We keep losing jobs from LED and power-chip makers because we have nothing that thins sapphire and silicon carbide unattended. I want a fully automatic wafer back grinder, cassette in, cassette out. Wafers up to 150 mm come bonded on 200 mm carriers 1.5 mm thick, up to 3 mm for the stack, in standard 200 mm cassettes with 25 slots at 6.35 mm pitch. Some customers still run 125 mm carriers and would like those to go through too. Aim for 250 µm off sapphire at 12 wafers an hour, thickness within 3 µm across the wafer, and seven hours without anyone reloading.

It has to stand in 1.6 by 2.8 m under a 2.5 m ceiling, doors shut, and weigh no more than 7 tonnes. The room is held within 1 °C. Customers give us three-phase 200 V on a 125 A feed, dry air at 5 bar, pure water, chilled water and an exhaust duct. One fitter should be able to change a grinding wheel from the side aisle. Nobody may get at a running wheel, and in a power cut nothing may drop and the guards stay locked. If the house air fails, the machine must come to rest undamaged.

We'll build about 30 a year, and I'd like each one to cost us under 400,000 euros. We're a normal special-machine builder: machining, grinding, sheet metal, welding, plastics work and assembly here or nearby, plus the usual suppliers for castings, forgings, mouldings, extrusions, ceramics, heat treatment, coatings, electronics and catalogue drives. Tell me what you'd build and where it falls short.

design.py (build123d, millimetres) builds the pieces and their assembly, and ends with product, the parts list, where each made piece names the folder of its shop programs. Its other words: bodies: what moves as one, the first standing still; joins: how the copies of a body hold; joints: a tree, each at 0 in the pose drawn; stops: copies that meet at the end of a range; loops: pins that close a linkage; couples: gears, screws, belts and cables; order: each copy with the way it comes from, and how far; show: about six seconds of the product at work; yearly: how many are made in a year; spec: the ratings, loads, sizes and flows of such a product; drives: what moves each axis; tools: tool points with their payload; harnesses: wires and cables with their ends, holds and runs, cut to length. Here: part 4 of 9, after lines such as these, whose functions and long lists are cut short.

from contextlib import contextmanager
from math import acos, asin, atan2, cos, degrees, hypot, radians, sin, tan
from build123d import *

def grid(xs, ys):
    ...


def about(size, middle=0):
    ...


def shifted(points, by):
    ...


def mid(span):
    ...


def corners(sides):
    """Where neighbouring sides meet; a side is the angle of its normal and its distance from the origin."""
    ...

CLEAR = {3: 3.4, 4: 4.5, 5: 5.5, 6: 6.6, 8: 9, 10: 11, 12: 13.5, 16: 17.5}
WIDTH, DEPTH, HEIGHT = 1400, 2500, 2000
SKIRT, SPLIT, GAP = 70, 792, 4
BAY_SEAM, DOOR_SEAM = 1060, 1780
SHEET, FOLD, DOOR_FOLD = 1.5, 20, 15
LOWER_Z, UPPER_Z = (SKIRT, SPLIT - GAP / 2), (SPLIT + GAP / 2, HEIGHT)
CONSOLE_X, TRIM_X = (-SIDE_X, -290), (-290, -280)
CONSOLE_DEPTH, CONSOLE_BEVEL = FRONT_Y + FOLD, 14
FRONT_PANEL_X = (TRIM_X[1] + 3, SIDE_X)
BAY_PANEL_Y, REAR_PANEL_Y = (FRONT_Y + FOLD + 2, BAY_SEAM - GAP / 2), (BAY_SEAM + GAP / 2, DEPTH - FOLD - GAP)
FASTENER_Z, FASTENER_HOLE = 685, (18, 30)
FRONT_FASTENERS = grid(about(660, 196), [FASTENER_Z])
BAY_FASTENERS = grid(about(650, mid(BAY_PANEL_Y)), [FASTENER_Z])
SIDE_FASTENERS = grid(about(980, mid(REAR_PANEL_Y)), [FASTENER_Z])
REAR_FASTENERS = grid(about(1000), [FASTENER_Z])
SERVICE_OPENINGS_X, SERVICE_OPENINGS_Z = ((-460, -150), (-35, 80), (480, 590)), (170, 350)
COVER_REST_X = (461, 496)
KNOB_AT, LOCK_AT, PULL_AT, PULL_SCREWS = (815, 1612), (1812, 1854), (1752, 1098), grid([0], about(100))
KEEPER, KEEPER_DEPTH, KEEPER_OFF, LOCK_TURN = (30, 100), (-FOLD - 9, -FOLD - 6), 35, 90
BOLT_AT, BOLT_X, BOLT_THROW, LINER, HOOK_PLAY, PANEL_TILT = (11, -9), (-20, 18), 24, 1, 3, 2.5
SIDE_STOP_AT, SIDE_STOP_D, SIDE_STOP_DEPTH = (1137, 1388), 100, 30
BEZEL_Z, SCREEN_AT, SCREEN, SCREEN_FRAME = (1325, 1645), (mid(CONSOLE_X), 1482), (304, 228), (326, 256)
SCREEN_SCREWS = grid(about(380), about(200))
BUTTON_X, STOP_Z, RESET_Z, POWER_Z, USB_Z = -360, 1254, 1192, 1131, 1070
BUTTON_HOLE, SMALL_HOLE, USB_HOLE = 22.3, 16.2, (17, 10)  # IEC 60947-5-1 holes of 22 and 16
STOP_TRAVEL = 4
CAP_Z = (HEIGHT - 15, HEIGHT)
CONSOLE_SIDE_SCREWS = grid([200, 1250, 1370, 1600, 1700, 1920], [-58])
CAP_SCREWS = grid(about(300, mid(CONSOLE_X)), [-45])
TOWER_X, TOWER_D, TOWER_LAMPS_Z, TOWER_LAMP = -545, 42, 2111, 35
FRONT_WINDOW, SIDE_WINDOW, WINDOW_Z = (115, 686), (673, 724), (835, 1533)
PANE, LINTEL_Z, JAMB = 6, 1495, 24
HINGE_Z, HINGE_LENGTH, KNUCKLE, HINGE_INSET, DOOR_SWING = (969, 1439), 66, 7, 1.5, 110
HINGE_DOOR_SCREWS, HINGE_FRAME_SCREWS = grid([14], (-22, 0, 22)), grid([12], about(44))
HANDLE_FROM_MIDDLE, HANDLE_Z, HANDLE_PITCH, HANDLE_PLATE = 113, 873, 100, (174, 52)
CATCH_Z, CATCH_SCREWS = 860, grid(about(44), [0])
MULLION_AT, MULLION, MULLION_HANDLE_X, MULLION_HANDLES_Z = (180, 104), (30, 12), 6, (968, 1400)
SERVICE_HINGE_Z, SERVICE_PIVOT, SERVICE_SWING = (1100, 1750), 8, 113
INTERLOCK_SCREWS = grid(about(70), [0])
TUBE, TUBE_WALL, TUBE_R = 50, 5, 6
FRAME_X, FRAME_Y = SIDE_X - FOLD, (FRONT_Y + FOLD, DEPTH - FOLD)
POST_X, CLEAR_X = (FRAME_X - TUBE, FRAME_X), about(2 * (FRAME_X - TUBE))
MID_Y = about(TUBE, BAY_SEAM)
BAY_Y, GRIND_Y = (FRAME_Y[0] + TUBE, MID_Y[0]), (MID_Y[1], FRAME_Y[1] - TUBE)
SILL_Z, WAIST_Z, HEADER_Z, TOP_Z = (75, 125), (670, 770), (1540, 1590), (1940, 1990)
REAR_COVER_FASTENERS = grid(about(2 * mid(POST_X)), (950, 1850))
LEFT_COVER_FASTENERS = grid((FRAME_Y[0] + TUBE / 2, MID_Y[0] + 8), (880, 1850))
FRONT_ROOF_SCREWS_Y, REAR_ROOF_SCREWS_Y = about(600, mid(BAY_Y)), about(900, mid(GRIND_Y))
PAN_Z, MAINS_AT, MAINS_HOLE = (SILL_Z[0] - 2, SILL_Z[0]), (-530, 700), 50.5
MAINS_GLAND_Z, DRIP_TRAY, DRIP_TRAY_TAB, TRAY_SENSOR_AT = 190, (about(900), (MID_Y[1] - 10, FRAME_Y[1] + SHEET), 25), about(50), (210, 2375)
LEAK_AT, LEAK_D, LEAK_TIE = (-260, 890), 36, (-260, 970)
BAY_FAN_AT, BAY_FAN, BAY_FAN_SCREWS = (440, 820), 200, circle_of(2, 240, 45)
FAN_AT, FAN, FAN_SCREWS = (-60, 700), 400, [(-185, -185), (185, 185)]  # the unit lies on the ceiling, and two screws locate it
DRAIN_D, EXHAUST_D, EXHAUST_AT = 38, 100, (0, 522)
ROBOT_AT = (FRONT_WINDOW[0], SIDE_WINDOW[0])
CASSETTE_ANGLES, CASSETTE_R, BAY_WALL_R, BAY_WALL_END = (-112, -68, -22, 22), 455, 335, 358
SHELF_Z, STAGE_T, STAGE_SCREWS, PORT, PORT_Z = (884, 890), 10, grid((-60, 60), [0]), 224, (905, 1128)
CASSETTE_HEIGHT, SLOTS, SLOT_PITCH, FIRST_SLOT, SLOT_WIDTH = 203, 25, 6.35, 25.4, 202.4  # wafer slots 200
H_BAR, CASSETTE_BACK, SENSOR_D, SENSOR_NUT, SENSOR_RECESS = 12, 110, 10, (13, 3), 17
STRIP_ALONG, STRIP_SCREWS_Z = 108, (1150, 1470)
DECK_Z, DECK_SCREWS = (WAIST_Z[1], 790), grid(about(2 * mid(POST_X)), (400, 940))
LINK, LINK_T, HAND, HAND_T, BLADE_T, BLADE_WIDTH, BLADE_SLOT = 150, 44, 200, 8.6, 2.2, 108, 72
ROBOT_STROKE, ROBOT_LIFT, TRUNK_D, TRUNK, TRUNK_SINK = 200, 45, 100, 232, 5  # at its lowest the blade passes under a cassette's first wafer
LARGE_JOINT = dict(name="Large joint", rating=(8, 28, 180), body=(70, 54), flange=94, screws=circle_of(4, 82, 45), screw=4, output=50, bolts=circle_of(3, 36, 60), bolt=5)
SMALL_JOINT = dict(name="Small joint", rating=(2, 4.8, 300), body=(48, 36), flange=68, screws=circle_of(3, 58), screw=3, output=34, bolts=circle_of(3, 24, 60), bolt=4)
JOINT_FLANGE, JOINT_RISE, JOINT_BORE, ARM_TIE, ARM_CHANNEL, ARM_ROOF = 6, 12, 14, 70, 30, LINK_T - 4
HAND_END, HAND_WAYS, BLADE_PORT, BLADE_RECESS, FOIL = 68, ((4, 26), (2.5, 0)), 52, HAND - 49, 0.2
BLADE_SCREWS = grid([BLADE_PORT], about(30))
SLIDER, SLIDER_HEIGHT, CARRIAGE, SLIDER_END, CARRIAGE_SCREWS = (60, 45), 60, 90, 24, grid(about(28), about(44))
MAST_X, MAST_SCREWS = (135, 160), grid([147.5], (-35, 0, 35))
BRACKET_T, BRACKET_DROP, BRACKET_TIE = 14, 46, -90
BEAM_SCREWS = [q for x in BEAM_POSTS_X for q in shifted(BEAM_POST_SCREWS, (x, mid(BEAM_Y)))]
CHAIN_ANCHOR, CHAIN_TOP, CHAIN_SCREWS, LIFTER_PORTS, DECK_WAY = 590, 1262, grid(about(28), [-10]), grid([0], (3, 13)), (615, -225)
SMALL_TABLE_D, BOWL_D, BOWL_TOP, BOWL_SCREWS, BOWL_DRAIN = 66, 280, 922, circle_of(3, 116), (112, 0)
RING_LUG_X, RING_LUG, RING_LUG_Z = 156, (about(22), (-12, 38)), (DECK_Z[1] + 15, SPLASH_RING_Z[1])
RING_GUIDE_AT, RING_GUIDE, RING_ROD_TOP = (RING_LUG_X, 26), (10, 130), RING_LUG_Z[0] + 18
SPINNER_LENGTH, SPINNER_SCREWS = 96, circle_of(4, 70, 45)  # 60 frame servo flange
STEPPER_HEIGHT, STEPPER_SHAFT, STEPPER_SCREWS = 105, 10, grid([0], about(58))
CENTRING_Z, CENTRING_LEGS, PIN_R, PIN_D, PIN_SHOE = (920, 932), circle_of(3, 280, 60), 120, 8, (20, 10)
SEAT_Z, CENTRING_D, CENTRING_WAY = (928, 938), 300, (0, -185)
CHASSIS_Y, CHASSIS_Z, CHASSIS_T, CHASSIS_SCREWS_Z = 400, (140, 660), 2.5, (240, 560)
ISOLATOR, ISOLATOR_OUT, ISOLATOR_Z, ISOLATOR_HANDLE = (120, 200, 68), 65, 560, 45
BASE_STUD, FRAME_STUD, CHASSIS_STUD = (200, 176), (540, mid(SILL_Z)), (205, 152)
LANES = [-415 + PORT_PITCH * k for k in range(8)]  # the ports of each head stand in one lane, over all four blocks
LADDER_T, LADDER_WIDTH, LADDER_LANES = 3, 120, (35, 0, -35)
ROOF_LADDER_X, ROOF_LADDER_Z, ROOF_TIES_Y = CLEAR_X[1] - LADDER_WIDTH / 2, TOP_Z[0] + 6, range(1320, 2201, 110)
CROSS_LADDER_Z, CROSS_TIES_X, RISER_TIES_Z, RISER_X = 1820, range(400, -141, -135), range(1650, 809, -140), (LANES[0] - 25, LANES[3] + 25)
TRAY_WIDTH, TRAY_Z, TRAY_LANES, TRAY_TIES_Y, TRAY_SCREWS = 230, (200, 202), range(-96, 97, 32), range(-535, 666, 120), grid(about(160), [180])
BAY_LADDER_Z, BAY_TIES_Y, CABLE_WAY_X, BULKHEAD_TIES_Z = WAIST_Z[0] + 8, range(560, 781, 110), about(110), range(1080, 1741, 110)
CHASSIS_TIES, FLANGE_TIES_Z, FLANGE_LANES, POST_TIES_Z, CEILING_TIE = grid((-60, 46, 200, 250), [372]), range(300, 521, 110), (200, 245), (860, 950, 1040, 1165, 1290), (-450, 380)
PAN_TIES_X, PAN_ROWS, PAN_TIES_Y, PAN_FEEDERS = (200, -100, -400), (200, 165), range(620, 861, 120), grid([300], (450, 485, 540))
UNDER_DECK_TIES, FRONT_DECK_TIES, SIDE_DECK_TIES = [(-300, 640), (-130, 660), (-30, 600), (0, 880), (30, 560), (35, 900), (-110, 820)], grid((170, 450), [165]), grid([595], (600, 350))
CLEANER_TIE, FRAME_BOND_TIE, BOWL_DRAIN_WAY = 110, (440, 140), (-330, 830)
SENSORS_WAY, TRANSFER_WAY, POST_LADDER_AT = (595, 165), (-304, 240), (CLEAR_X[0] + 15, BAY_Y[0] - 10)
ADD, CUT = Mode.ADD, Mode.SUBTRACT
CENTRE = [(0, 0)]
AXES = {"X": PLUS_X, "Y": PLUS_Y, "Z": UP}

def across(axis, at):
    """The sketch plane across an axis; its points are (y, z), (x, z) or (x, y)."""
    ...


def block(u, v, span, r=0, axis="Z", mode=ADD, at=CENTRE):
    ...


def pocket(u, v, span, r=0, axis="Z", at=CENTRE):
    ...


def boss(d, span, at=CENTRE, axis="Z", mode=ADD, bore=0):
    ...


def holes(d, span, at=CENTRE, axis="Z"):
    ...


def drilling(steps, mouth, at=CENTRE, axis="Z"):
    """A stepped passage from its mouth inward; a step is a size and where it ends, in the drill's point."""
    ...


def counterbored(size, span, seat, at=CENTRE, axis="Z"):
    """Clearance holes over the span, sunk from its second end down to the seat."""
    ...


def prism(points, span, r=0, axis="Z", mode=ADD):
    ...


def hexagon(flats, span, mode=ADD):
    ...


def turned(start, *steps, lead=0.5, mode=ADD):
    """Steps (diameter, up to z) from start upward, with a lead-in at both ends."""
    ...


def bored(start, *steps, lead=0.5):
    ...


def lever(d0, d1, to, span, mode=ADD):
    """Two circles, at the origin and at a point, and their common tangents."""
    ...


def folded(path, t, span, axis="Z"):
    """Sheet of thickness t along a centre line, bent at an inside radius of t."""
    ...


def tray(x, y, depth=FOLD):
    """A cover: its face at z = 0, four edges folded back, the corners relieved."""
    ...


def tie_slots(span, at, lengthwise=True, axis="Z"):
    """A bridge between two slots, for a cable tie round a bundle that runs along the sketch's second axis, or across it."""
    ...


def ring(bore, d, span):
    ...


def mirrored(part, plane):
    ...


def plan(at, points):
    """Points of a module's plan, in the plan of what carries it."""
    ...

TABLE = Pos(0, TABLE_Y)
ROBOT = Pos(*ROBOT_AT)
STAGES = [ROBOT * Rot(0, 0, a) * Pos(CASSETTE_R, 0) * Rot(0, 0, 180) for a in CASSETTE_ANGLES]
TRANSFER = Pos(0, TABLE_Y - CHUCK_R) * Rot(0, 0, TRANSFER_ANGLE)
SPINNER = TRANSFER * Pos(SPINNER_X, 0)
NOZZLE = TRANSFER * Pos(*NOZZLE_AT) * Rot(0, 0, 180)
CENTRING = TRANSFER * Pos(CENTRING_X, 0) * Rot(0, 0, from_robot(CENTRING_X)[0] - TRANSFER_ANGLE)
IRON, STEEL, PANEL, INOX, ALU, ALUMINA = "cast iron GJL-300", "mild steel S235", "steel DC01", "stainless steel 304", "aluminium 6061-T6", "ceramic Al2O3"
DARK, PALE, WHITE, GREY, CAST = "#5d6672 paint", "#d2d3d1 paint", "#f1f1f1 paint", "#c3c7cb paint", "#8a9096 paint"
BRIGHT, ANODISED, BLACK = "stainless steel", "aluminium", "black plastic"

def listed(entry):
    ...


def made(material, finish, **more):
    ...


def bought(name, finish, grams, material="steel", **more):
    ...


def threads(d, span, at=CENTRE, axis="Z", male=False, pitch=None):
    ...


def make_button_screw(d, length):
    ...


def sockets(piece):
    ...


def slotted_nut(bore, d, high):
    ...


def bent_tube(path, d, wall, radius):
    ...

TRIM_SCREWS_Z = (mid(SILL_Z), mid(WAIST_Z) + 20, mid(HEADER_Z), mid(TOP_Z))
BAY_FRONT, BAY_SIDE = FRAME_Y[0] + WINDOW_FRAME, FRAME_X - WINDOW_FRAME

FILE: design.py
def bay_wall_line(offset=0):
    """The wall between cassettes and robot, from the front window to the side window."""
    facets = [(180, BAY_WALL_END - offset), *((a, BAY_WALL_R + offset) for a in CASSETTE_ANGLES), (90, BAY_WALL_END - offset)]
    line = shifted(corners(facets), ROBOT_AT)
    return [(line[0][0], BAY_FRONT), *line, (BAY_SIDE, line[-1][1])]


@made(STEEL, GREY)
def make_cassette_shelf():
    with BuildPart() as p:
        prism([*bay_wall_line(1), (BAY_SIDE, BAY_Y[0] + 1), (POST_X[0] - 1, BAY_Y[0] + 1), (POST_X[0] - 1, BAY_FRONT)], SHELF_Z, 3)
        holes(5, SHELF_Z, [q for stage in STAGES for q in plan(stage, STAGE_SCREWS)])
        holes(SENSOR_D, SHELF_Z, [plan(stage, CENTRE)[0] for stage in STAGES])
    return p.part


@made(PANEL, GREY)
def make_bay_wall():
    with BuildPart() as p:
        folded(bay_wall_line(), 2, (DECK_Z[1] + 2, HEADER_Z[0] - 2))
        for angle in CASSETTE_ANGLES:
            with BuildSketch(Plane(ROBOT * Rot(0, 0, angle) * across("X", BAY_WALL_R).location)):
                with Locations((0, mid(PORT_Z))):
                    RectangleRounded(PORT, PORT_Z[1] - PORT_Z[0], 8)
                if angle == CASSETTE_ANGLES[1]:
                    with Locations(*grid([STRIP_ALONG], STRIP_SCREWS_Z)):
                        Circle(4 / 2)
            extrude(amount=3, both=True, mode=CUT)
        pocket(CABLE_WAY_X, (DECK_Z[0], SHELF_Z[0] - 9), about(6, ROBOT_AT[1] + BAY_WALL_END), 10, "Y", [(ROOF_LADDER_X, 0)])
    return p.part


@made("PVC", "white plastic")
def make_cable_strip():
    with BuildPart() as p:
        span = (PORT_Z[1] + 6, HEADER_Z[0] - 4)
        block(about(44, STRIP_ALONG), span, (0, 10))
        holes(CLEAR[4], (0, 10), grid([STRIP_ALONG], STRIP_SCREWS_Z))
    return p.part


@made(PANEL, WHITE)
def make_bay_ceiling():
    span = (HEADER_Z[0] - 2, HEADER_Z[0])
    with BuildPart() as p:
        block((CLEAR_X[0] + 1, CLEAR_X[1] - 1), (BAY_FRONT + 1, MID_Y[1] - 5), span)
        block(about(2 * BAY_SIDE - 2), (BAY_Y[0] + 1, BAY_Y[1] - 1), span)
        pocket(about(FAN - 60), about(FAN - 60), span, 10, at=[FAN_AT])
        holes(CLEAR[5], span, shifted(FAN_SCREWS, FAN_AT))
        holes(CLEAR[16], span, [(TOWER_X, FRAME_Y[0] + TUBE / 2)])  # the cables of signal tower and filter fan
        tie_slots(span, [CEILING_TIE])
    return p.part


@made(PANEL, GREY)
def make_bulkhead():
    span, ladders = (MID_Y[1], MID_Y[1] + 2), about(2 * ROOF_LADDER_X)
    with BuildPart() as p:
        block(CLEAR_X, (WAIST_Z[1] - 18, TOP_Z[1] - 10), span, axis="Y")
        pocket((-400, 20), (WAIST_Z[1] + 10, CHAIN_TOP + 35), span, 15, "Y")  # the transfer line passes here
        pocket(about(150), (850, 1020), span, 12, "Y", grid(ladders, [0]))  # and here the cables
        tie_slots(span, grid([x + lane for x in ladders for lane in LADDER_LANES], BULKHEAD_TIES_Z), axis="Y")
    return p.part


@made(STEEL, WHITE)
def make_mullion():
    low, top = SHELF_Z[1], HEADER_Z[0] - 2
    with BuildPart() as p:
        block(about(MULLION[0]), about(MULLION[1]), (low, top))
        holes(CLEAR[4], about(MULLION[1]), [(MULLION_HANDLE_X, z) for at in MULLION_HANDLES_Z for z in about(HANDLE_PITCH, at)], "Y")
    return p.part


@made(PANEL, WHITE)
def make_stop_bracket():
    """From the middle of the stop button, to the back of the middle post."""
    root = MID_Y[1] - SIDE_STOP_AT[0] + 1
    with BuildPart() as p:
        folded([(root, -SIDE_STOP_DEPTH - 32), (root, -SIDE_STOP_DEPTH - 1), (30, -SIDE_STOP_DEPTH - 1)], 2, about(60), "Y")
        holes(BUTTON_HOLE, (-SIDE_STOP_DEPTH - 2, 0))
    return p.part


@made(STEEL, WHITE)
def make_cover_rest():
    with BuildPart() as p:
        block(COVER_REST_X, (LOWER_Z[1], UPPER_Z[0]), (-FOLD, 3))
    return p.part


@made(STEEL, WHITE)
def make_roof_ladder():
    span = (ROOF_LADDER_Z, ROOF_LADDER_Z + LADDER_T)
    with BuildPart() as p:
        block(about(LADDER_WIDTH), (GRIND_Y[0] + 60, GRIND_Y[1]), span, 2)
        tie_slots(span, grid(LADDER_LANES, ROOF_TIES_Y))
    return p.part


@made(STEEL, WHITE)
def make_bay_ladder():
    span = (BAY_LADDER_Z - LADDER_T, BAY_LADDER_Z)
    with BuildPart() as p:
        block(about(LADDER_WIDTH), (BAY_TIES_Y[0] - 30, BAY_TIES_Y[-1] + 20), span, 2)
        tie_slots(span, grid(LADDER_LANES, BAY_TIES_Y))
    return p.part


@made(STEEL, WHITE)
def make_post_ladder():
    span = (POST_LADDER_AT[1], POST_LADDER_AT[1] + LADDER_T)
    with BuildPart() as p:
        block((CLEAR_X[0], POST_LADDER_AT[0] + 17), (POST_TIES_Z[0] - 25, POST_TIES_Z[-1] + 25), span, 2, "Y")
        tie_slots(span, grid(POST_LADDER_AT[:1], POST_TIES_Z), axis="Y")
    return p.part


@made(STEEL, WHITE)
def make_riser_ladder():
    with BuildPart() as p:
        block(RISER_X, (WAIST_Z[1] - 30, TOP_Z[0] + 30), (-LADDER_T, 0), 2)
        tie_slots((-LADDER_T, 0), grid(LANES[:4], RISER_TIES_Z))
    return p.part


@made(STEEL, WHITE)
def make_cross_ladder():
    with BuildPart() as p:
        block((RISER_X[1], mid(POST_X)), about(LADDER_WIDTH, CROSS_LADDER_Z), (-LADDER_T, 0), 2)
        tie_slots((-LADDER_T, 0), shifted(grid(CROSS_TIES_X, LADDER_LANES), (0, CROSS_LADDER_Z)), False)
    return p.part


@made(PANEL, WHITE)
def make_floor_pan():
    with BuildPart() as p:
        block(about(2 * mid(POST_X)), (BAY_Y[0] + 1, BAY_SEAM), PAN_Z, 3)
        holes(3, PAN_Z, shifted(BAY_FAN_SCREWS, BAY_FAN_AT))
        pocket((-80, 25), about(50), PAN_Z, 20, at=[MAINS_AT])
        pocket(about(250), about(8), PAN_Z, 3.9, at=grid(range(-420, 421, 280), range(240, 321, 16)))  # air in, under the drives
        pocket(about(150), about(8), PAN_Z, 3.9, at=shifted(grid([0], range(-72, 73, 12)), BAY_FAN_AT))  # air out
        tie_slots(PAN_Z, grid([*TRAY_LANES[3:], BASE_STUD[0]], PAN_TIES_Y) + [LEAK_TIE])
        tie_slots(PAN_Z, grid(PAN_TIES_X, PAN_ROWS) + PAN_FEEDERS + [FRAME_BOND_TIE], False)
        holes(24, PAN_Z, [BOWL_DRAIN_WAY])
    return p.part

@made(PANEL, WHITE)
def make_mains_bracket():
    """Holds the gland high over the pan's opening, so that the cable comes in along the floor and rises on a radius of 150."""
    low, top = PAN_Z[1], MAINS_GLAND_Z
    with BuildPart() as p:
        folded([(-70, low), (-70, top - 1), (70, top - 1), (70, low)], 2, about(80), "X")
        holes(MAINS_HOLE, (top - 2, top))
    return p.part


@made(INOX, BRIGHT)
def make_drip_tray():
    """Lies on the floor under the base's openings and the water blocks, and draws out to the rear; its corners are welded shut."""
    x, (front, rear), high = DRIP_TRAY
    with BuildPart() as p:
        tray(x, (front, rear), high)
        mirror(about=Plane.XY, mode=Mode.REPLACE)
        block(DRIP_TRAY_TAB, (high - 5, mid(SILL_Z) + 12), (rear - SHEET, rear), 3, "Y")
        holes(CLEAR[5], (rear - SHEET, rear), [(0, mid(SILL_Z))], "Y")
    return p.part


# ---------------------------------------------------------------- covers


def fastened_panel(x, z, fasteners):
    tray(x, z)
    pocket(about(FASTENER_HOLE[0] + 0.3), about(FASTENER_HOLE[1] + 0.3), (-SHEET, 0), 1, at=fasteners)


@made(PANEL, PALE)
def make_lower_front_panel():
    with BuildPart() as p:
        fastened_panel(FRONT_PANEL_X, LOWER_Z, FRONT_FASTENERS)
    return p.part


@made(PANEL, PALE)
def make_lower_bay_panel():
    with BuildPart() as p:
        fastened_panel(BAY_PANEL_Y, LOWER_Z, BAY_FASTENERS)
    return p.part


@made(PANEL, PALE)
def make_isolator_panel():
    with BuildPart() as p:
        fastened_panel(BAY_PANEL_Y, LOWER_Z, BAY_FASTENERS)
        pocket(about(84), about(84), (-SHEET, 0), 8, at=[(sum(BAY_PANEL_Y) + ISOLATOR_OUT - CHASSIS_Y, ISOLATOR_Z + ISOLATOR_HANDLE)])
    return p.part


@made(PANEL, PALE)
def make_lower_side_panel():
    with BuildPart() as p:
        fastened_panel(REAR_PANEL_Y, LOWER_Z, SIDE_FASTENERS)
    return p.part


@made(PANEL, PALE)
def make_lower_rear_panel():
    with BuildPart() as p:
        fastened_panel(about(WIDTH), LOWER_Z, REAR_FASTENERS)
        for x in SERVICE_OPENINGS_X:
            pocket(x, SERVICE_OPENINGS_Z, (-SHEET, 0), 10)
        pocket([1.2 * x for x in DRIP_TRAY_TAB], about(8, -FOLD), (SKIRT, SKIRT + SHEET), 2, "Y")
    return p.part


@made(PANEL, DARK)
def make_upper_rear_panel():
    with BuildPart() as p:
        fastened_panel(about(WIDTH), UPPER_Z, REAR_COVER_FASTENERS)
    return p.part


@made(PANEL, PALE)
def make_panel_hook():
    """Spot-welded behind a lower panel; it hangs over the sill, with play for the panel to tip out from under the cover above and be lifted off."""
    web, lip = SILL_Z[1] + SHEET / 2, -FOLD - TUBE - HOOK_PLAY - SHEET / 2
    with BuildPart() as p:
        folded([(web + 25, -1.5 * SHEET), (web, -1.5 * SHEET), (web, lip), (web - 10, lip)], SHEET, about(500), "X")
    return p.part


@bought("flush panel fastener 22 x 34, zinc housing with toothed earthing clip and captive M5 screw", BLACK, 52, "zinc", threads=threads(5, (-FOLD, -FOLD - 8), male=True))
def make_panel_fastener():
    """Its clip bites through the paint, and its screw earths the panel to the frame."""
    screw = make_button_screw(5, FOLD)
    with BuildPart() as p:
        block(about(22), about(34), (0, 1.5), 2)
        block(*map(about, FASTENER_HOLE), (-FOLD, 0), 1)
        holes(10.5, (-8, 1.5))
        pocket(about(12), about(5, 10.5), (-4, 1.5), 1)
        with Locations((0, 0, -8)):  # the screw turns in its housing
            add(screw)
    return p.part


@bought("flanged weld standoff M5, 10 x 18.5", "steel", 9, threads=threads(5, (-FOLD, -FOLD + 15)))
def make_weld_boss():
    with BuildPart() as p:
        turned(-FOLD, (10, -SHEET - 1.5), (15, -SHEET), lead=0)
        holes(5, (-FOLD, -FOLD + 15))
    return p.part


def window_opening(window):
    pocket(about(window[1], window[0]), WINDOW_Z, (-SHEET, 0), 1)


@made(PANEL, DARK)
def make_upper_front_cover():
    with BuildPart() as p:
        tray(FRONT_PANEL_X, UPPER_Z)
        window_opening(FRONT_WINDOW)
    return p.part


@made(PANEL, DARK)
def make_right_bay_cover():
    with BuildPart() as p:
        tray(BAY_PANEL_Y, UPPER_Z)
        window_opening(SIDE_WINDOW)
        holes(SMALL_HOLE, (-SHEET, 0), [KNOB_AT])
    return p.part


@made(PANEL, DARK)
def make_left_bay_cover():
    with BuildPart() as p:
        fastened_panel(BAY_PANEL_Y, UPPER_Z, LEFT_COVER_FASTENERS)
        mirror(about=Plane.YZ, mode=Mode.REPLACE)
    return p.part


def service_door(y, hinged):
    tray(y, UPPER_Z, DOOR_FOLD)
    pocket(about(4 * SHEET, hinged), about(80), (-DOOR_FOLD, 0), at=grid([0], SERVICE_HINGE_Z))  # the fold is cut away at the hinges
    holes(6, about(4 * GAP, DOOR_SEAM), shifted([BOLT_AT], (mid(TOP_Z), 0)), "X")  # for the interlock's bolt


FRONT_DOOR_Y, REAR_DOOR_Y, LINER_Z = (REAR_PANEL_Y[0], DOOR_SEAM - GAP / 2), (DOOR_SEAM + GAP / 2, REAR_PANEL_Y[1]), (-DOOR_FOLD, LINER - DOOR_FOLD)


def door_liner(y, hinged):
    """Welded in between a door's folds, it makes a closed box that does not twist."""
    block(*((a + SHEET, b - SHEET) for a, b in (y, UPPER_Z)), LINER_Z, 2)
    pocket(about(70, hinged), about(90), LINER_Z, 4, at=grid([0], SERVICE_HINGE_Z))
    pocket(about(110, DOOR_SEAM), about(200, HEIGHT), LINER_Z, 4)


@made(PANEL, DARK)
def make_front_door_liner():
    with BuildPart() as p:
        door_liner(FRONT_DOOR_Y, REAR_PANEL_Y[0])
        holes(SIDE_STOP_D + 8, LINER_Z, [SIDE_STOP_AT])
        holes(14, LINER_Z, shifted(PULL_SCREWS, PULL_AT))
    return p.part


@made(PANEL, DARK)
def make_rear_door_liner():
    with BuildPart() as p:
        door_liner(REAR_DOOR_Y, REAR_PANEL_Y[1])
        holes(26, LINER_Z, [LOCK_AT])
    return p.part


@made(PANEL, DARK)
def make_right_front_door():
    with BuildPart() as p:
        service_door(FRONT_DOOR_Y, REAR_PANEL_Y[0])
        holes(SIDE_STOP_D, (-SHEET, 0), [SIDE_STOP_AT])
        holes(CLEAR[5], (-SHEET, 0), shifted(PULL_SCREWS, PULL_AT))
    return p.part


@made(PANEL, DARK)
def make_right_rear_door():
    with BuildPart() as p:
        service_door(REAR_DOOR_Y, REAR_PANEL_Y[1])
        holes(SMALL_HOLE, (-SHEET, 0), [LOCK_AT])
    return p.part


@made(PANEL, DARK)
def make_left_front_door():
    return mirrored(make_right_front_door(), Plane.YZ)


@made(PANEL, DARK)
def make_left_rear_door():
    return mirrored(make_right_rear_door(), Plane.YZ)


SERVICE_HINGE = "concealed weld-on cabinet hinge with loose pin 5"


@bought(SERVICE_HINGE, "steel", 35)
def make_service_hinge_leaf():
    low = SERVICE_PIVOT - FOLD
    with BuildPart() as p:
        block(about(12), about(72), (low, low + 2), 2)
        block(about(8), about(6), (low, 0), at=grid([0], about(36.2)))
        for y in about(36.2):
            boss(8, about(6, y), axis="Y")
        boss(5, about(36), axis="Y")
    return p.part


@bought(SERVICE_HINGE, "steel", 25)
def make_service_hinge_knuckle():
    with BuildPart() as p:
        boss(9, about(30), axis="Y")
        block((0, 22), about(30), (1.5, SERVICE_PIVOT - SHEET))
        holes(5.1, about(30), axis="Y")
    return p.part


INTERLOCK = "guard locking switch for a pair of doors, locked by its spring and released by its solenoid, 24 V 8 W"


@bought(INTERLOCK, "steel", 6)
def make_interlock_bolt():
    """Passes the folds of both doors, and stays there without power."""
    with BuildPart() as p:
        boss(5, BOLT_X, [BOLT_AT], "X")
    return p.part


@bought(INTERLOCK, BLACK, 240, "PA6")
def make_door_interlock():
    with BuildPart() as p:
        block(about(100), about(36), (-FOLD, -SHEET), 3)
        pocket(about(24), about(36), (-DOOR_FOLD - 1, 0))
        counterbored(5, (-FOLD, -SHEET), -FOLD + 8, INTERLOCK_SCREWS)
        holes(5.1, (BOLT_X[0] - BOLT_THROW, BOLT_X[1]), [BOLT_AT], "X")
        sockets("Door interlock")
    return p.part


@bought("ledge pull handle 134, two M5 inserts", BLACK, 55, "PA6", threads=threads(5, (0, 10), PULL_SCREWS))
def make_door_pull():
    with BuildPart() as p:
        block(about(22), about(134), (0, 20), 8)
        fillet(p.edges().group_by(Axis.Z)[-1], 4)
        pocket((3, 11), about(80), (0, 14))  # finger room
        holes(5, (0, 10), PULL_SCREWS)
    return p.part


def panel_fitting(d, proud, stem, behind):
    """A round fitting whose threaded stem passes the panel's face at z = 0."""
    turned(-behind, (stem, 0), (d, proud), lead=1)


def stem_thread(d, behind):
    return threads(d, (0, -behind), male=True, pitch=1.5)


@bought("knob 40 with a blade, for a quarter-turn lock", BLACK, 20, "PA6")
def make_cover_knob():
    with BuildPart() as p:
        turned(0.3, (40, 18), lead=1)
        holes(31, (0, 5.3))
        block(about(2.04), about(10), (1, 6))
    return p.part


LOCK, LOCK_THREAD, LOCK_BACK = "quarter-turn cam lock with detents, M16 x 1.5 housing for rear mounting, tongue 45", (-SHEET, 4.5), KEEPER_DEPTH[0] - 0.1


@bought(LOCK, BLACK, 45, "zinc", threads=threads(16, LOCK_THREAD, male=True, pitch=1.5))
def make_door_lock():
    low = LOCK_BACK + 0.1
    with BuildPart() as p:
        turned(low, (22, LOCK_THREAD[0]), (16, LOCK_THREAD[1]))
        bored(low, (10.1, -4), (12.1, LOCK_THREAD[1]), lead=0)
        pocket((-1, 11), (-1, 11), (low, low + 3))  # the quarter in which the cam's nib runs
    return p.part


@bought(LOCK, BLACK, 40, "zinc")
def make_lock_cam():
    with BuildPart() as p:
        turned(LOCK_BACK, (10, -3.9), (12, 5), lead=0)
        pocket(about(2), about(10), (1, 5))
        block((-9, 45), about(18), (LOCK_BACK - 3, LOCK_BACK), 4)
        block((0, 9), about(2), (LOCK_BACK, LOCK_BACK + 2.8))
    return p.part


@bought("front ring nut 30, M16 x 1.5", BLACK, 16, "zinc", threads=threads(16, (0, 5), pitch=1.5))
def make_lock_bezel():
    with BuildPart() as p:
        turned(0, (30, 5), lead=1)
        holes(16, (0, 5))
    return p.part


@made(STEEL, WHITE)
def make_lock_keeper():
    with BuildPart() as p:
        block(*map(about, KEEPER), KEEPER_DEPTH, 1)
    return p.part


@listed({"bought": "ISO4035 M16x1.5"})
def make_stem_nut():
    with BuildPart() as p:
        hexagon(24, (0, 8))
        holes(16, (0, 8))
    return p.part


@bought("panel ring nut M22 x 1.5", BLACK, 3, "PA6", threads=threads(22, (0, 6), pitch=1.5))
def make_ring_nut():
    return slotted_nut(22, 32, 6)


def roof(y, screws_y):
    block(about(2 * FRAME_X - 4), y, (TOP_Z[1], TOP_Z[1] + 2), 3)
    holes(CLEAR[5], (TOP_Z[1], TOP_Z[1] + 2), grid(about(2 * mid(POST_X)), screws_y))


@made(PANEL, DARK)
def make_front_roof():
    span = (TOP_Z[1], TOP_Z[1] + 2)
    with BuildPart() as p:
        roof((FRAME_Y[0] + 2, BAY_SEAM - 1), FRONT_ROOF_SCREWS_Y)
        holes(CLEAR[16], span, [(TOWER_X, FRAME_Y[0] + TUBE / 2)])
        pocket(about(110), about(10), span, 4.9, at=shifted(grid((-130, 0, 130), range(-180, 181, 24)), FAN_AT))  # air for the filter fan
    return p.part


@made(PANEL, DARK)
def make_rear_roof():
    with BuildPart() as p:
        roof((BAY_SEAM + 1, FRAME_Y[1] - 2), REAR_ROOF_SCREWS_Y)
        holes(EXHAUST_D + 6, (TOP_Z[1], TOP_Z[1] + 2), plan(TABLE, [EXHAUST_AT]))
    return p.part


# ---------------------------------------------------------------- clear doors


def clear_door(window):
    """From the window's middle toward its hinges."""
    axis = window[1] / 2 - HINGE_INSET
    with BuildPart() as p:
        block((1, axis - 2), (WINDOW_Z[0] + 2, WINDOW_Z[1] - 2), about(PANE), 1)
        holes(3, about(PANE), [(axis - u, z + v) for z in HINGE_Z for u, v in HINGE_DOOR_SCREWS])
        holes(CLEAR[4], about(PANE), grid(about(HANDLE_PITCH, HANDLE_FROM_MIDDLE), [HANDLE_Z]))
    return p.part


@made("PC ESD", "clear")
def make_front_clear_door():
    return clear_door(FRONT_WINDOW)


@made("PC ESD", "clear")
def make_side_clear_door():
    return clear_door(SIDE_WINDOW)


@made(PANEL, WHITE)
def make_handle_plate():
    with BuildPart() as p:
        block((1, HANDLE_PLATE[0]), (WINDOW_Z[0] + 2, WINDOW_Z[0] + 2 + HANDLE_PLATE[1]), about(SHEET), 1)
        holes(CLEAR[4], about(SHEET), grid(about(HANDLE_PITCH, HANDLE_FROM_MIDDLE), [HANDLE_Z]))
    return p.part


@bought("bow handle 100 x 28, rod 8, two M4", "chrome", 55, "stainless steel", threads=threads(4, (0, 10), grid(about(HANDLE_PITCH), [0])))
def make_bow_handle():
    left, right = about(HANDLE_PITCH)
    with BuildPart() as p:
        add(bent_tube([(left, 0, 0), (left, 0, 24), (right, 0, 24), (right, 0, 0)], 8, 0, 10))
        holes(4, (0, 10), grid((left, right), [0]))
    return p.part


WINDOW_HINGE = "cranked stainless hinge 66 with opening stop, pin 3"


@bought(WINDOW_HINGE, BRIGHT, 65, "stainless steel", threads=threads(4, (-KNUCKLE / 2 - FOLD, 4 - KNUCKLE / 2 - FOLD), HINGE_FRAME_SCREWS))
def make_window_hinge_leaf():
    low = -KNUCKLE / 2 - FOLD
    lug = plan(Rot(0, 0, DOOR_SWING), [(1, -2), (4, -KNUCKLE / 2), (7, -KNUCKLE / 2), (7, -1), (1, 1)])
    with BuildPart() as p:
        prism([(-1, -4), (-1, low), (21, low), (21, low + 4), (1, low + 4), (1, -4)], about(HINGE_LENGTH), axis="Y")  # behind the cover
        for y in about(HINGE_LENGTH - 16):
            boss(KNUCKLE, about(16, y), axis="Y")
            block(about(2), about(16, y), (-4, 0))
            prism(lug, about(16, y), axis="Y")
        boss(3, about(HINGE_LENGTH), axis="Y")
        holes(4, (low, low + 4), HINGE_FRAME_SCREWS)
    return p.part


@bought(WINDOW_HINGE, WHITE, 25, "stainless steel")
def make_window_hinge_flap():
    leaf, middle = (-KNUCKLE / 2, 2 - KNUCKLE / 2), about(HINGE_LENGTH - 32.2)
    with BuildPart() as p:
        block((7.5, 21), about(HINGE_LENGTH), leaf, 1)
        block((0, 9), middle, leaf)
        boss(KNUCKLE, middle, axis="Y")
        holes(3.1, middle, axis="Y")
        holes(CLEAR[3], leaf, HINGE_DOOR_SCREWS)
    return p.part


@bought("double magnetic door catch with interlock switch, 24 V", "white plastic", 40, "PA6")
def make_door_catch():
    with BuildPart() as p:
        block(about(70), about(22), (-FOLD, -PANE), 2)
        counterbored(4, (-FOLD, -PANE), -FOLD + 7, CATCH_SCREWS)
        sockets("Door catch")
    return p.part


# ---------------------------------------------------------------- console


def console_tray(z):
    tray(CONSOLE_X, z, CONSOLE_DEPTH)
    holes(CLEAR[5], about(10, CONSOLE_X[1]), [at for at in CONSOLE_SIDE_SCREWS if z[0] < at[0] < z[1]], "X")


@made(PANEL, WHITE)
def make_lower_console_panel():
    with BuildPart() as p:
        console_tray((SKIRT, BEZEL_Z[0]))
        holes(BUTTON_HOLE, (-SHEET, 0), grid([BUTTON_X], (STOP_Z, POWER_Z)))
        holes(SMALL_HOLE, (-SHEET, 0), [(BUTTON_X, RESET_Z)])
        pocket(*map(about, USB_HOLE), (-SHEET, 0), at=[(BUTTON_X, USB_Z)])
    return p.part


@made(PANEL, "#484b50 paint")
def make_screen_bezel():
    with BuildPart() as p:
        console_tray(BEZEL_Z)
        pocket(*(about(size + 1) for size in SCREEN_FRAME), (-SHEET, 0), 2, at=[SCREEN_AT])
    return p.part


@made(PANEL, WHITE)
def make_upper_console_panel():
    with BuildPart() as p:
        console_tray((BEZEL_Z[1], CAP_Z[0]))
        holes(CLEAR[5], about(10, CAP_Z[0]), CAP_SCREWS, "Y")
    return p.part


def bevelled_top(low, x):
    prism([(low, 0), (HEIGHT - CONSOLE_BEVEL, 0), (HEIGHT, -CONSOLE_BEVEL), (HEIGHT, -CONSOLE_DEPTH), (low, -CONSOLE_DEPTH)], x, axis="X")


@made(ALU, "black paint")
def make_console_cap():
    with BuildPart() as p:
        bevelled_top(CAP_Z[0], CONSOLE_X)
        holes(5, (CAP_Z[0], CAP_Z[0] + 10), CAP_SCREWS, "Y")
    return p.part


@made(ALU, "polished aluminium")
def make_console_trim():
    with BuildPart() as p:
        bevelled_top(SKIRT, TRIM_X)
        holes(5, TRIM_X, CONSOLE_SIDE_SCREWS, "X")
        holes(5, (-CONSOLE_DEPTH, 14 - CONSOLE_DEPTH), grid([mid(TRIM_X)], TRIM_SCREWS_Z))
    return p.part


@made(STEEL, WHITE)
def make_console_stay():
    with BuildPart() as p:
        turned(-CONSOLE_DEPTH, (12, -SHEET))
        holes(5, (-CONSOLE_DEPTH, 15 - CONSOLE_DEPTH))
    return p.part


MONITOR = "open-frame touch screen 15 inch, 24 V 18 W"


@bought(MONITOR, "#34373c plastic", 2400)
def make_monitor():
    with BuildPart() as p:
        block(*map(about, SCREEN_FRAME), (-3, -1), 2)
        block(about(350), about(276), (-48, -3), 4)
        block(about(396), about(220), (-FOLD - 2, -FOLD), 4)
        pocket(*map(about, SCREEN), (-3, 0))
        pocket(*(about(side + 11) for side in SCREEN), (-5.3, -3))  # the touch glass lies behind the frame's lip
        holes(CLEAR[5], (-FOLD - 2, -FOLD), SCREEN_SCREWS)
        sockets("Monitor")
    return p.part


@bought(MONITOR, "#c9cbd0 plastic", 400, "glass")
def make_monitor_glass():
    with BuildPart() as p:
        block(*(about(side + 8) for side in SCREEN), (-5, -3))
    return p.part


STOP_BUTTON = "emergency stop switch 22 mm, mushroom 40, two breaking contacts, with yellow collar"


@bought(STOP_BUTTON, "#f2cf1d plastic", 50, "PA6", threads=stem_thread(22, 16))
def make_stop_switch():
    with BuildPart() as p:
        turned(-45, (20, -16), (22, 0), (66, 1.5), (30, 12), lead=0)
        bored(-STOP_TRAVEL - 4, (18, 0), (14.1, 12), lead=0)
        sockets("Stop switch")
    return p.part


@bought(STOP_BUTTON, "#d8232a plastic", 15, "PA6")
def make_stop_mushroom():
    with BuildPart() as p:
        turned(-4, (17.9, 0), (14, 12 + STOP_TRAVEL), (40, 31), lead=0)
        fillet(p.edges().group_by(Axis.Z)[-1], 6)
    return p.part


@made("acetal (POM)", BLACK)
def make_stop_cup():
    with BuildPart() as p:
        turned(-SIDE_STOP_DEPTH, (SIDE_STOP_D + 2, -SHEET - 1))
        bored(-SIDE_STOP_DEPTH, (BUTTON_HOLE, 3 - SIDE_STOP_DEPTH), (SIDE_STOP_D - 3, -SHEET - 1), lead=0)
    return p.part


@bought("panel buzzer 16 mm, 24 V, M16 x 1.5", BRIGHT, 14, "stainless steel", threads=stem_thread(16, 22))
def make_buzzer():
    with BuildPart() as p:
        panel_fitting(20, 6, 16, 22)
        sockets("Buzzer")
    return p.part


POWER_BUTTON = "illuminated piezo switch 22 mm, 24 V"


@bought(POWER_BUTTON, BLACK, 25, "PA6", threads=stem_thread(22, 30))
def make_power_switch():
    with BuildPart() as p:
        panel_fitting(30, 10, 22, 30)
        holes(18, (6, 10))
        sockets("Power switch")
    return p.part


@bought(POWER_BUTTON, "white plastic", 2, "PC")
def make_power_lens():
    with BuildPart() as p:
        boss(18, (6, 11))
    return p.part


@bought("snap-in panel socket USB-A", BLACK, 6, "PA6")
def make_usb_socket():
    w, h = USB_HOLE
    with BuildPart() as p:
        block(about(w + 3), about(h + 3), (0, 2), 1)
        block(about(w - 0.2), about(h - 0.2), (-22, 0))
        prism([(-w / 2 - 0.4, -SHEET), (w / 2 + 0.4, -SHEET), (w / 2 - 0.2, -6), (0.2 - w / 2, -6)], about(4), axis="Y")  # barbs
        pocket(about(12.5), about(5.1), (-9, 2))
        sockets("Usb socket")
    return p.part


TOWER = "LED signal tower 42, red, amber and green, 24 V 4 W, stem M16 x 1.5"


@bought(TOWER, "chrome", 260, "aluminium", threads=threads(16, (TOP_Z[1] + 2, TOP_Z[0] - 12), male=True, pitch=1.5))
def make_tower_body():
    top = TOWER_LAMPS_Z + 3 * TOWER_LAMP
    with BuildPart() as p:
        turned(TOP_Z[0] - 12, (16, TOP_Z[1] + 2), (TOWER_D, TOWER_LAMPS_Z), (30, top), (TOWER_D, top + 9), lead=1)
        sockets("Tower body")
    return p.part


def tower_lens(k):
    return ring(30, TOWER_D, (TOWER_LAMPS_Z + k * TOWER_LAMP, TOWER_LAMPS_Z + (k + 1) * TOWER_LAMP))


@bought(TOWER, "#0a9a78 plastic", 20, "PC")
def make_green_lens():
    return tower_lens(0)


@bought(TOWER, "#f59a16 plastic", 20, "PC")
def make_amber_lens():
    return tower_lens(1)


@bought(TOWER, "#c4182a plastic", 20, "PC")
def make_red_lens():
    return tower_lens(2)


# ---------------------------------------------------------------- cassettes


@made(ALU, "#e8e9ea paint")
def make_cassette_stage():
    """From the wafers' axis, x toward the robot."""
    low, top = SHELF_Z[1], SHELF_Z[1] + STAGE_T
    half = [(-CASSETTE_BACK - 8, 66), (-CASSETTE_BACK + 10, 80), (-30, 110), (96, 110)]
    with BuildPart() as p:
        prism(half + [(x, -y) for x, y in reversed(half)], (low, top), 6)
        block((-CASSETTE_BACK - 8, -CASSETTE_BACK - 0.3), about(52), (top, top + 10), 2, at=grid([0], about(76)))
        block(about(8), about(80), (top, top + 5), 2, at=grid(about(H_BAR + 8.4), [0]))  # they take the cassette's cross bar
        counterbored(5, (low, top), low + 4, STAGE_SCREWS)
        holes(CLEAR[SENSOR_D], (low, top))  # the sensor looks at the cross bar
        drilling([(SENSOR_RECESS, low + SENSOR_NUT[1] + 1)], low)  # over its locknut
    return p.part


@bought("reflex light switch M10 x 1 with locknut, range 10, PNP, 24 V 0.4 W", "nickel", 16, "brass", threads=threads(SENSOR_D, (STAGE_T - 2, -24), male=True, pitch=1))
def make_cassette_sensor():
    with BuildPart() as p:
        turned(-30, (SENSOR_D - 0.8, -24), (SENSOR_D, STAGE_T - 2), lead=0)
        hexagon(SENSOR_NUT[0], (0, SENSOR_NUT[1]))  # its locknut, drawn in one with it
        sockets("Cassette sensor")
    return p.part


@bought("open wafer cassette 200 mm, 25 slots, SEMI E1", "#7fb0e0 plastic", 620, "PP")
def make_cassette():
    bottom, tip, wall, front, curve, leg = SLOT_WIDTH / 2, SLOT_WIDTH / 2 - 9, SLOT_WIDTH / 2 + 4, 95, 45, (66, 74)
    comb = [(wall, 0), (wall, CASSETTE_HEIGHT), (tip, CASSETTE_HEIGHT)]
    for k in reversed(range(SLOTS)):
        z = FIRST_SLOT + k * SLOT_PITCH
        comb += [(tip, z + 2.3), (bottom, z + 0.85), (bottom, z - 0.85), (tip, z - 2.3)]
    comb.append((tip, 0))
    with BuildPart() as p:
        with BuildSketch(Plane.YZ) as section:
            Polygon(*comb, align=None)
        revolve(section.sketch, Axis.Z, curve)
        extrude(section.sketch, front, dir=AXES["X"])
        block((front - 5, front), (wall - 1, 117), (0, CASSETTE_HEIGHT))
        prism([(-CASSETTE_BACK, leg[0]), (-80, leg[0]), (-72, leg[1]), (-CASSETTE_BACK, leg[1])], (0, CASSETTE_HEIGHT))
        block(about(4), (wall - 1, wall + 5), (0, CASSETTE_HEIGHT), at=grid((4, 48), [0]))
        mirror(about=Plane.XZ)
        end = [(-CASSETTE_BACK, leg[1]), (-80, leg[1]), (-38, wall + 5), (front, wall + 5), (front, 80), (70, 60)]
        prism(end + [(x, -y) for x, y in reversed(end)], (CASSETTE_HEIGHT - 6, CASSETTE_HEIGHT))
        block(about(H_BAR), about(SLOT_WIDTH), (0, 8))
    return p.part


# ---------------------------------------------------------------- deck and robot

# Sealed ways through the deck: place, hole, and the place and bore of each line's passage
DECK_WAYS = {"Beam": (TRANSFER * Pos(*DECK_WAY), 50, [((15, 0), 9), ((0, 15), 6.6), ((-15, 0), 6)]),
             "Centring": (CENTRING * Pos(*CENTRING_WAY) * Rot(0, 0, -90), 30, [((8, 0), 4), ((0, 8), 6.6)]),
             "Sensor": (Pos(*SENSORS_WAY), 30, [((0, 0), 11.5)]), "Transfer": (Pos(*TRANSFER_WAY), 30, [((0, 0), 8)])}
GROMMET_Z = (DECK_Z[1] - 12, DECK_Z[1] + 3)


def deck_grommet(way):
    """Keeps water from the drives below; each line is pressed in through a slit."""
    _, d, passages = DECK_WAYS[way]
    with BuildPart() as p:
        turned(GROMMET_Z[0], (d + 0.4, DECK_Z[1]), (d + 8, GROMMET_Z[1]), lead=1)
        for (x, y), bore in passages:
            holes(bore, GROMMET_Z, [(x, y)])
            pocket(*((about(1), (y, d)) if y else ((x, -d if x < 0 else d), about(1))), GROMMET_Z)
    return p.part


@bought("slit cable entry grommet 50, for three lines of 6 to 10", "black rubber", 36, "rubber NBR")
def make_beam_grommet():
    return deck_grommet("Beam")


@bought("slit cable entry grommet 30, for two lines of 4 to 7", "black rubber", 14, "rubber NBR")
def make_centring_grommet():
    return deck_grommet("Centring")


@bought("slit cable entry grommet 30, for a bundle of 12", "black rubber", 13, "rubber NBR")
def make_sensor_grommet():
    return deck_grommet("Sensor")


@bought("slit cable entry grommet 30, for a cable of 8", "black rubber", 14, "rubber NBR")
def make_transfer_grommet():
    return deck_grommet("Transfer")


@made(STEEL, "nickel")
def make_deck():
    with BuildPart() as p:
        block((-FRAME_X, BAY_SIDE - 1), (BAY_Y[0] + 2, BAY_Y[1] - 2), DECK_Z, 4)
        counterbored(6, DECK_Z, DECK_Z[1] - 7, DECK_SCREWS)
        counterbored(8, DECK_Z, DECK_Z[1] - 9, plan(ROBOT, MAST_SCREWS))
        holes(TRUNK_D + 2, DECK_Z, [ROBOT_AT])
        holes(50.1, DECK_Z, plan(SPINNER, CENTRE))
        holes(5, (DECK_Z[0], DECK_Z[0] + 12), plan(SPINNER, SPINNER_SCREWS))
        holes(CLEAR[5], DECK_Z, plan(SPINNER, BOWL_SCREWS))
        holes(30, DECK_Z, plan(SPINNER, [BOWL_DRAIN]))
        holes(22, DECK_Z, plan(SPINNER, [(RING_LUG_X, 0)]))  # M22 x 1.5, the nose of ISO 6432
        holes(8, DECK_Z, plan(SPINNER, [RING_GUIDE_AT]))
        holes(5, DECK_Z, plan(NOZZLE, STEPPER_SCREWS) + plan(CENTRING, STEPPER_SCREWS))
        holes(6, DECK_Z, plan(CENTRING, CENTRING_LEGS))
        holes(CLEAR[8], DECK_Z, plan(TRANSFER, BEAM_SCREWS))
        holes(10, DECK_Z, grid((-500, 300), [mid(BAY_Y) + 200]))  # for eye bolts
        for at, d, _ in DECK_WAYS.values():
            holes(d, DECK_Z, plan(at, CENTRE))
        pocket(CABLE_WAY_X, (925, MID_Y[1]), DECK_Z, 15, at=grid(about(2 * ROOF_LADDER_X), [0]))
        for side in about(15):
            holes(CLEAR[5], DECK_Z, shifted(UNDER_DECK_TIES + SIDE_DECK_TIES, (side, 0)) + shifted(FRONT_DECK_TIES, (0, side)))  # for cable ties
    return p.part


def slider_length(stroke):
    return stroke + CARRIAGE + 2 * SLIDER_END


def slider_screws(stroke):
    return grid((50, slider_length(stroke) - 50), about(36))


def slider_body(stroke):
    """From its motor's end; the back, on which it is mounted, at z = 0."""
    length, (wide, high) = slider_length(stroke), SLIDER
    with BuildPart() as p:
        block((0, length), about(wide), (0, SLIDER_HEIGHT - 3))
        pocket((SLIDER_END, length - SLIDER_END), about(wide), (high, SLIDER_HEIGHT))
        pocket((SLIDER_END, length - SLIDER_END), about(8), (high - 14, high - 8), at=grid([0], about(wide)))
        block(about(54), (2, 56), (-110, 0), 6, "X")
        holes(6, (0, 14), slider_screws(stroke))
        sockets("Lift slider")
    return p.part


def slider_carriage():
    wide, high = SLIDER
    with BuildPart() as p:
        block(about(CARRIAGE), about(wide + 12), (high - 13.95, SLIDER_HEIGHT))
        pocket(about(CARRIAGE), about(wide + 0.1), (high - 8.05, high + 0.05))
        pocket(about(CARRIAGE), about(wide - 7.9), (0, high))
        holes(5, (SLIDER_HEIGHT - 12, SLIDER_HEIGHT), CARRIAGE_SCREWS)
    return p.part


CARRIAGE_THREADS = threads(5, (SLIDER_HEIGHT, SLIDER_HEIGHT - 12), CARRIAGE_SCREWS)
LIFT_SLIDER = "ball screw linear actuator 60, stroke 200, lead 5, servo motor 200 V 100 W with brake"
BRACKET_LOW_Z = DECK_Z[1] - TRUNK_SINK - TRUNK - JOINT_RISE
LIFT_ORIGIN_Z = BRACKET_LOW_Z - BRACKET_DROP - CARRIAGE / 2 - SLIDER_END


@bought(LIFT_SLIDER, ANODISED, 2600, "aluminium", threads=threads(6, (0, 14), slider_screws(ROBOT_STROKE)))
def make_lift_slider():
    return slider_body(ROBOT_STROKE)


@bought(LIFT_SLIDER, "steel", 400, threads=CARRIAGE_THREADS)
def make_lift_carriage():
    return slider_carriage()


@made(ALU, ANODISED)
def make_robot_mast():
    with BuildPart() as p:
        block(MAST_X, about(100), (LIFT_ORIGIN_Z, DECK_Z[0]))
        holes(8, (DECK_Z[0] - 25, DECK_Z[0]), MAST_SCREWS)
        holes(CLEAR[6], MAST_X, [(y, LIFT_ORIGIN_Z + z) for z, y in slider_screws(ROBOT_STROKE)], "X")
    return p.part


@made(ALU, ANODISED)
def make_robot_bracket():
    face = MAST_X[0] - SLIDER_HEIGHT
    with BuildPart() as p:
        lever(TRUNK_D, 34, (BRACKET_TIE, 0), (-BRACKET_T, 0))
        block((0, face), about(TRUNK_D), (-BRACKET_T, 0))
        holes(CLEAR[5], (-BRACKET_T, 0), grid([BRACKET_TIE], about(15)))  # for the tie at the moving end of the loop
        block((face - BRACKET_T, face), about(TRUNK_D), (-BRACKET_DROP - 26, 0))
        holes(LARGE_JOINT["body"][0] + 0.1, (-BRACKET_T, 0))
        holes(LARGE_JOINT["screw"], (-BRACKET_T, 0), LARGE_JOINT["screws"])
        holes(CLEAR[5], (face - BRACKET_T, face), [(y, z - BRACKET_DROP) for z, y in CARRIAGE_SCREWS], "X")
    return p.part


def joint_case(size):
    d, length = size["body"]
    with BuildPart() as p:
        turned(-length, (d, 0), (size["flange"], JOINT_FLANGE))
        bored(-length, (JOINT_BORE, -14), (size["output"] + 0.1, JOINT_FLANGE), lead=0)
        pocket((-d / 2, 0), about(JOINT_BORE - 2), (-length, 12 - length))  # the rear cover's way for hose and cable
        holes(CLEAR[size["screw"]], (0, JOINT_FLANGE), size["screws"])
    return p.part


def joint_output(size):
    with BuildPart() as p:
        boss(size["output"], (-13.95, JOINT_RISE), bore=JOINT_BORE)
        holes(size["bolt"], (0, JOINT_RISE), size["bolts"])
    return p.part


def joint_threads(size):
    return threads(size["bolt"], (JOINT_RISE, 0), size["bolts"])


LARGE_ACTUATOR = "hollow-shaft servo actuator with strain wave gear 100:1 and CAN driver, size 14, 24 V 40 W"
SMALL_ACTUATOR = "hollow-shaft servo actuator with strain wave gear 100:1 and CAN driver, size 8, 24 V 12 W"


@bought(LARGE_ACTUATOR, "black paint", 850)
def make_large_joint_case():
    return joint_case(LARGE_JOINT)


@bought(LARGE_ACTUATOR, "steel", 350, threads=joint_threads(LARGE_JOINT))
def make_large_joint_output():
    return joint_output(LARGE_JOINT)


@bought(SMALL_ACTUATOR, "black paint", 280)
def make_small_joint_case():
    return joint_case(SMALL_JOINT)


@bought(SMALL_ACTUATOR, "steel", 120, threads=joint_threads(SMALL_JOINT))
def make_small_joint_output():
    return joint_output(SMALL_JOINT)

@made(ALU, ANODISED)
def make_robot_trunk():
    with BuildPart() as p:
        turned(0, (TRUNK_D, TRUNK))
        bored(0, (JOINT_BORE, 10), (LARGE_JOINT["body"][0] + 0.1, TRUNK))
        holes(CLEAR[LARGE_JOINT["bolt"]], (0, 10), LARGE_JOINT["bolts"])
        holes(LARGE_JOINT["screw"], (TRUNK - 13, TRUNK), LARGE_JOINT["screws"])
    return p.part


def arm_link(root):
    with BuildPart() as p:
        lever(root["flange"], SMALL_JOINT["flange"] + 4, (LINK, 0), (0, LINK_T))
        holes(SMALL_JOINT["body"][0] + 0.1, (0, LINK_T), [(LINK, 0)])
        holes(SMALL_JOINT["screw"], (LINK_T - 9, LINK_T), shifted(SMALL_JOINT["screws"], (LINK, 0)))
        holes(JOINT_BORE, (0, ARM_CHANNEL))
        pocket((0, LINK), about(8), (0, ARM_CHANNEL))  # the way of hose and cable
        pocket((LINK / 2, LINK), about(30), (0, ARM_CHANNEL))  # room at the next joint's plug
        counterbored(root["bolt"], (0, LINK_T), 10, root["bolts"])
        pocket((34, LINK - 36), about(52), (0, ARM_ROOF), 9)
        holes(6, (ARM_ROOF, LINK_T), grid([ARM_TIE], about(15)))  # for a cable tie
    return p.part


@made(ALU, ANODISED)
def make_upper_arm():
    return arm_link(LARGE_JOINT)


@made(ALU, ANODISED)
def make_forearm():
    return arm_link(SMALL_JOINT)


@made(ALU, ANODISED)
def make_robot_hand():
    with BuildPart() as p:
        block((-24, HAND_END), about(48), (0, HAND_T), 12)
        holes(5, (0, 6))  # vacuum: from the wrist's bore, along the hand and up into the blade
        drilling(HAND_WAYS, HAND_END, [(0, HAND_T / 2)], "X")
        holes(5, (HAND_END - 9, HAND_END), [(0, HAND_T / 2)], "X")
        holes(2, (HAND_T / 2, HAND_T), [(BLADE_PORT, 0)])
        holes(CLEAR[4], (0, HAND_T), SMALL_JOINT["bolts"])
        holes(3, (0, HAND_T), BLADE_SCREWS)
    return p.part
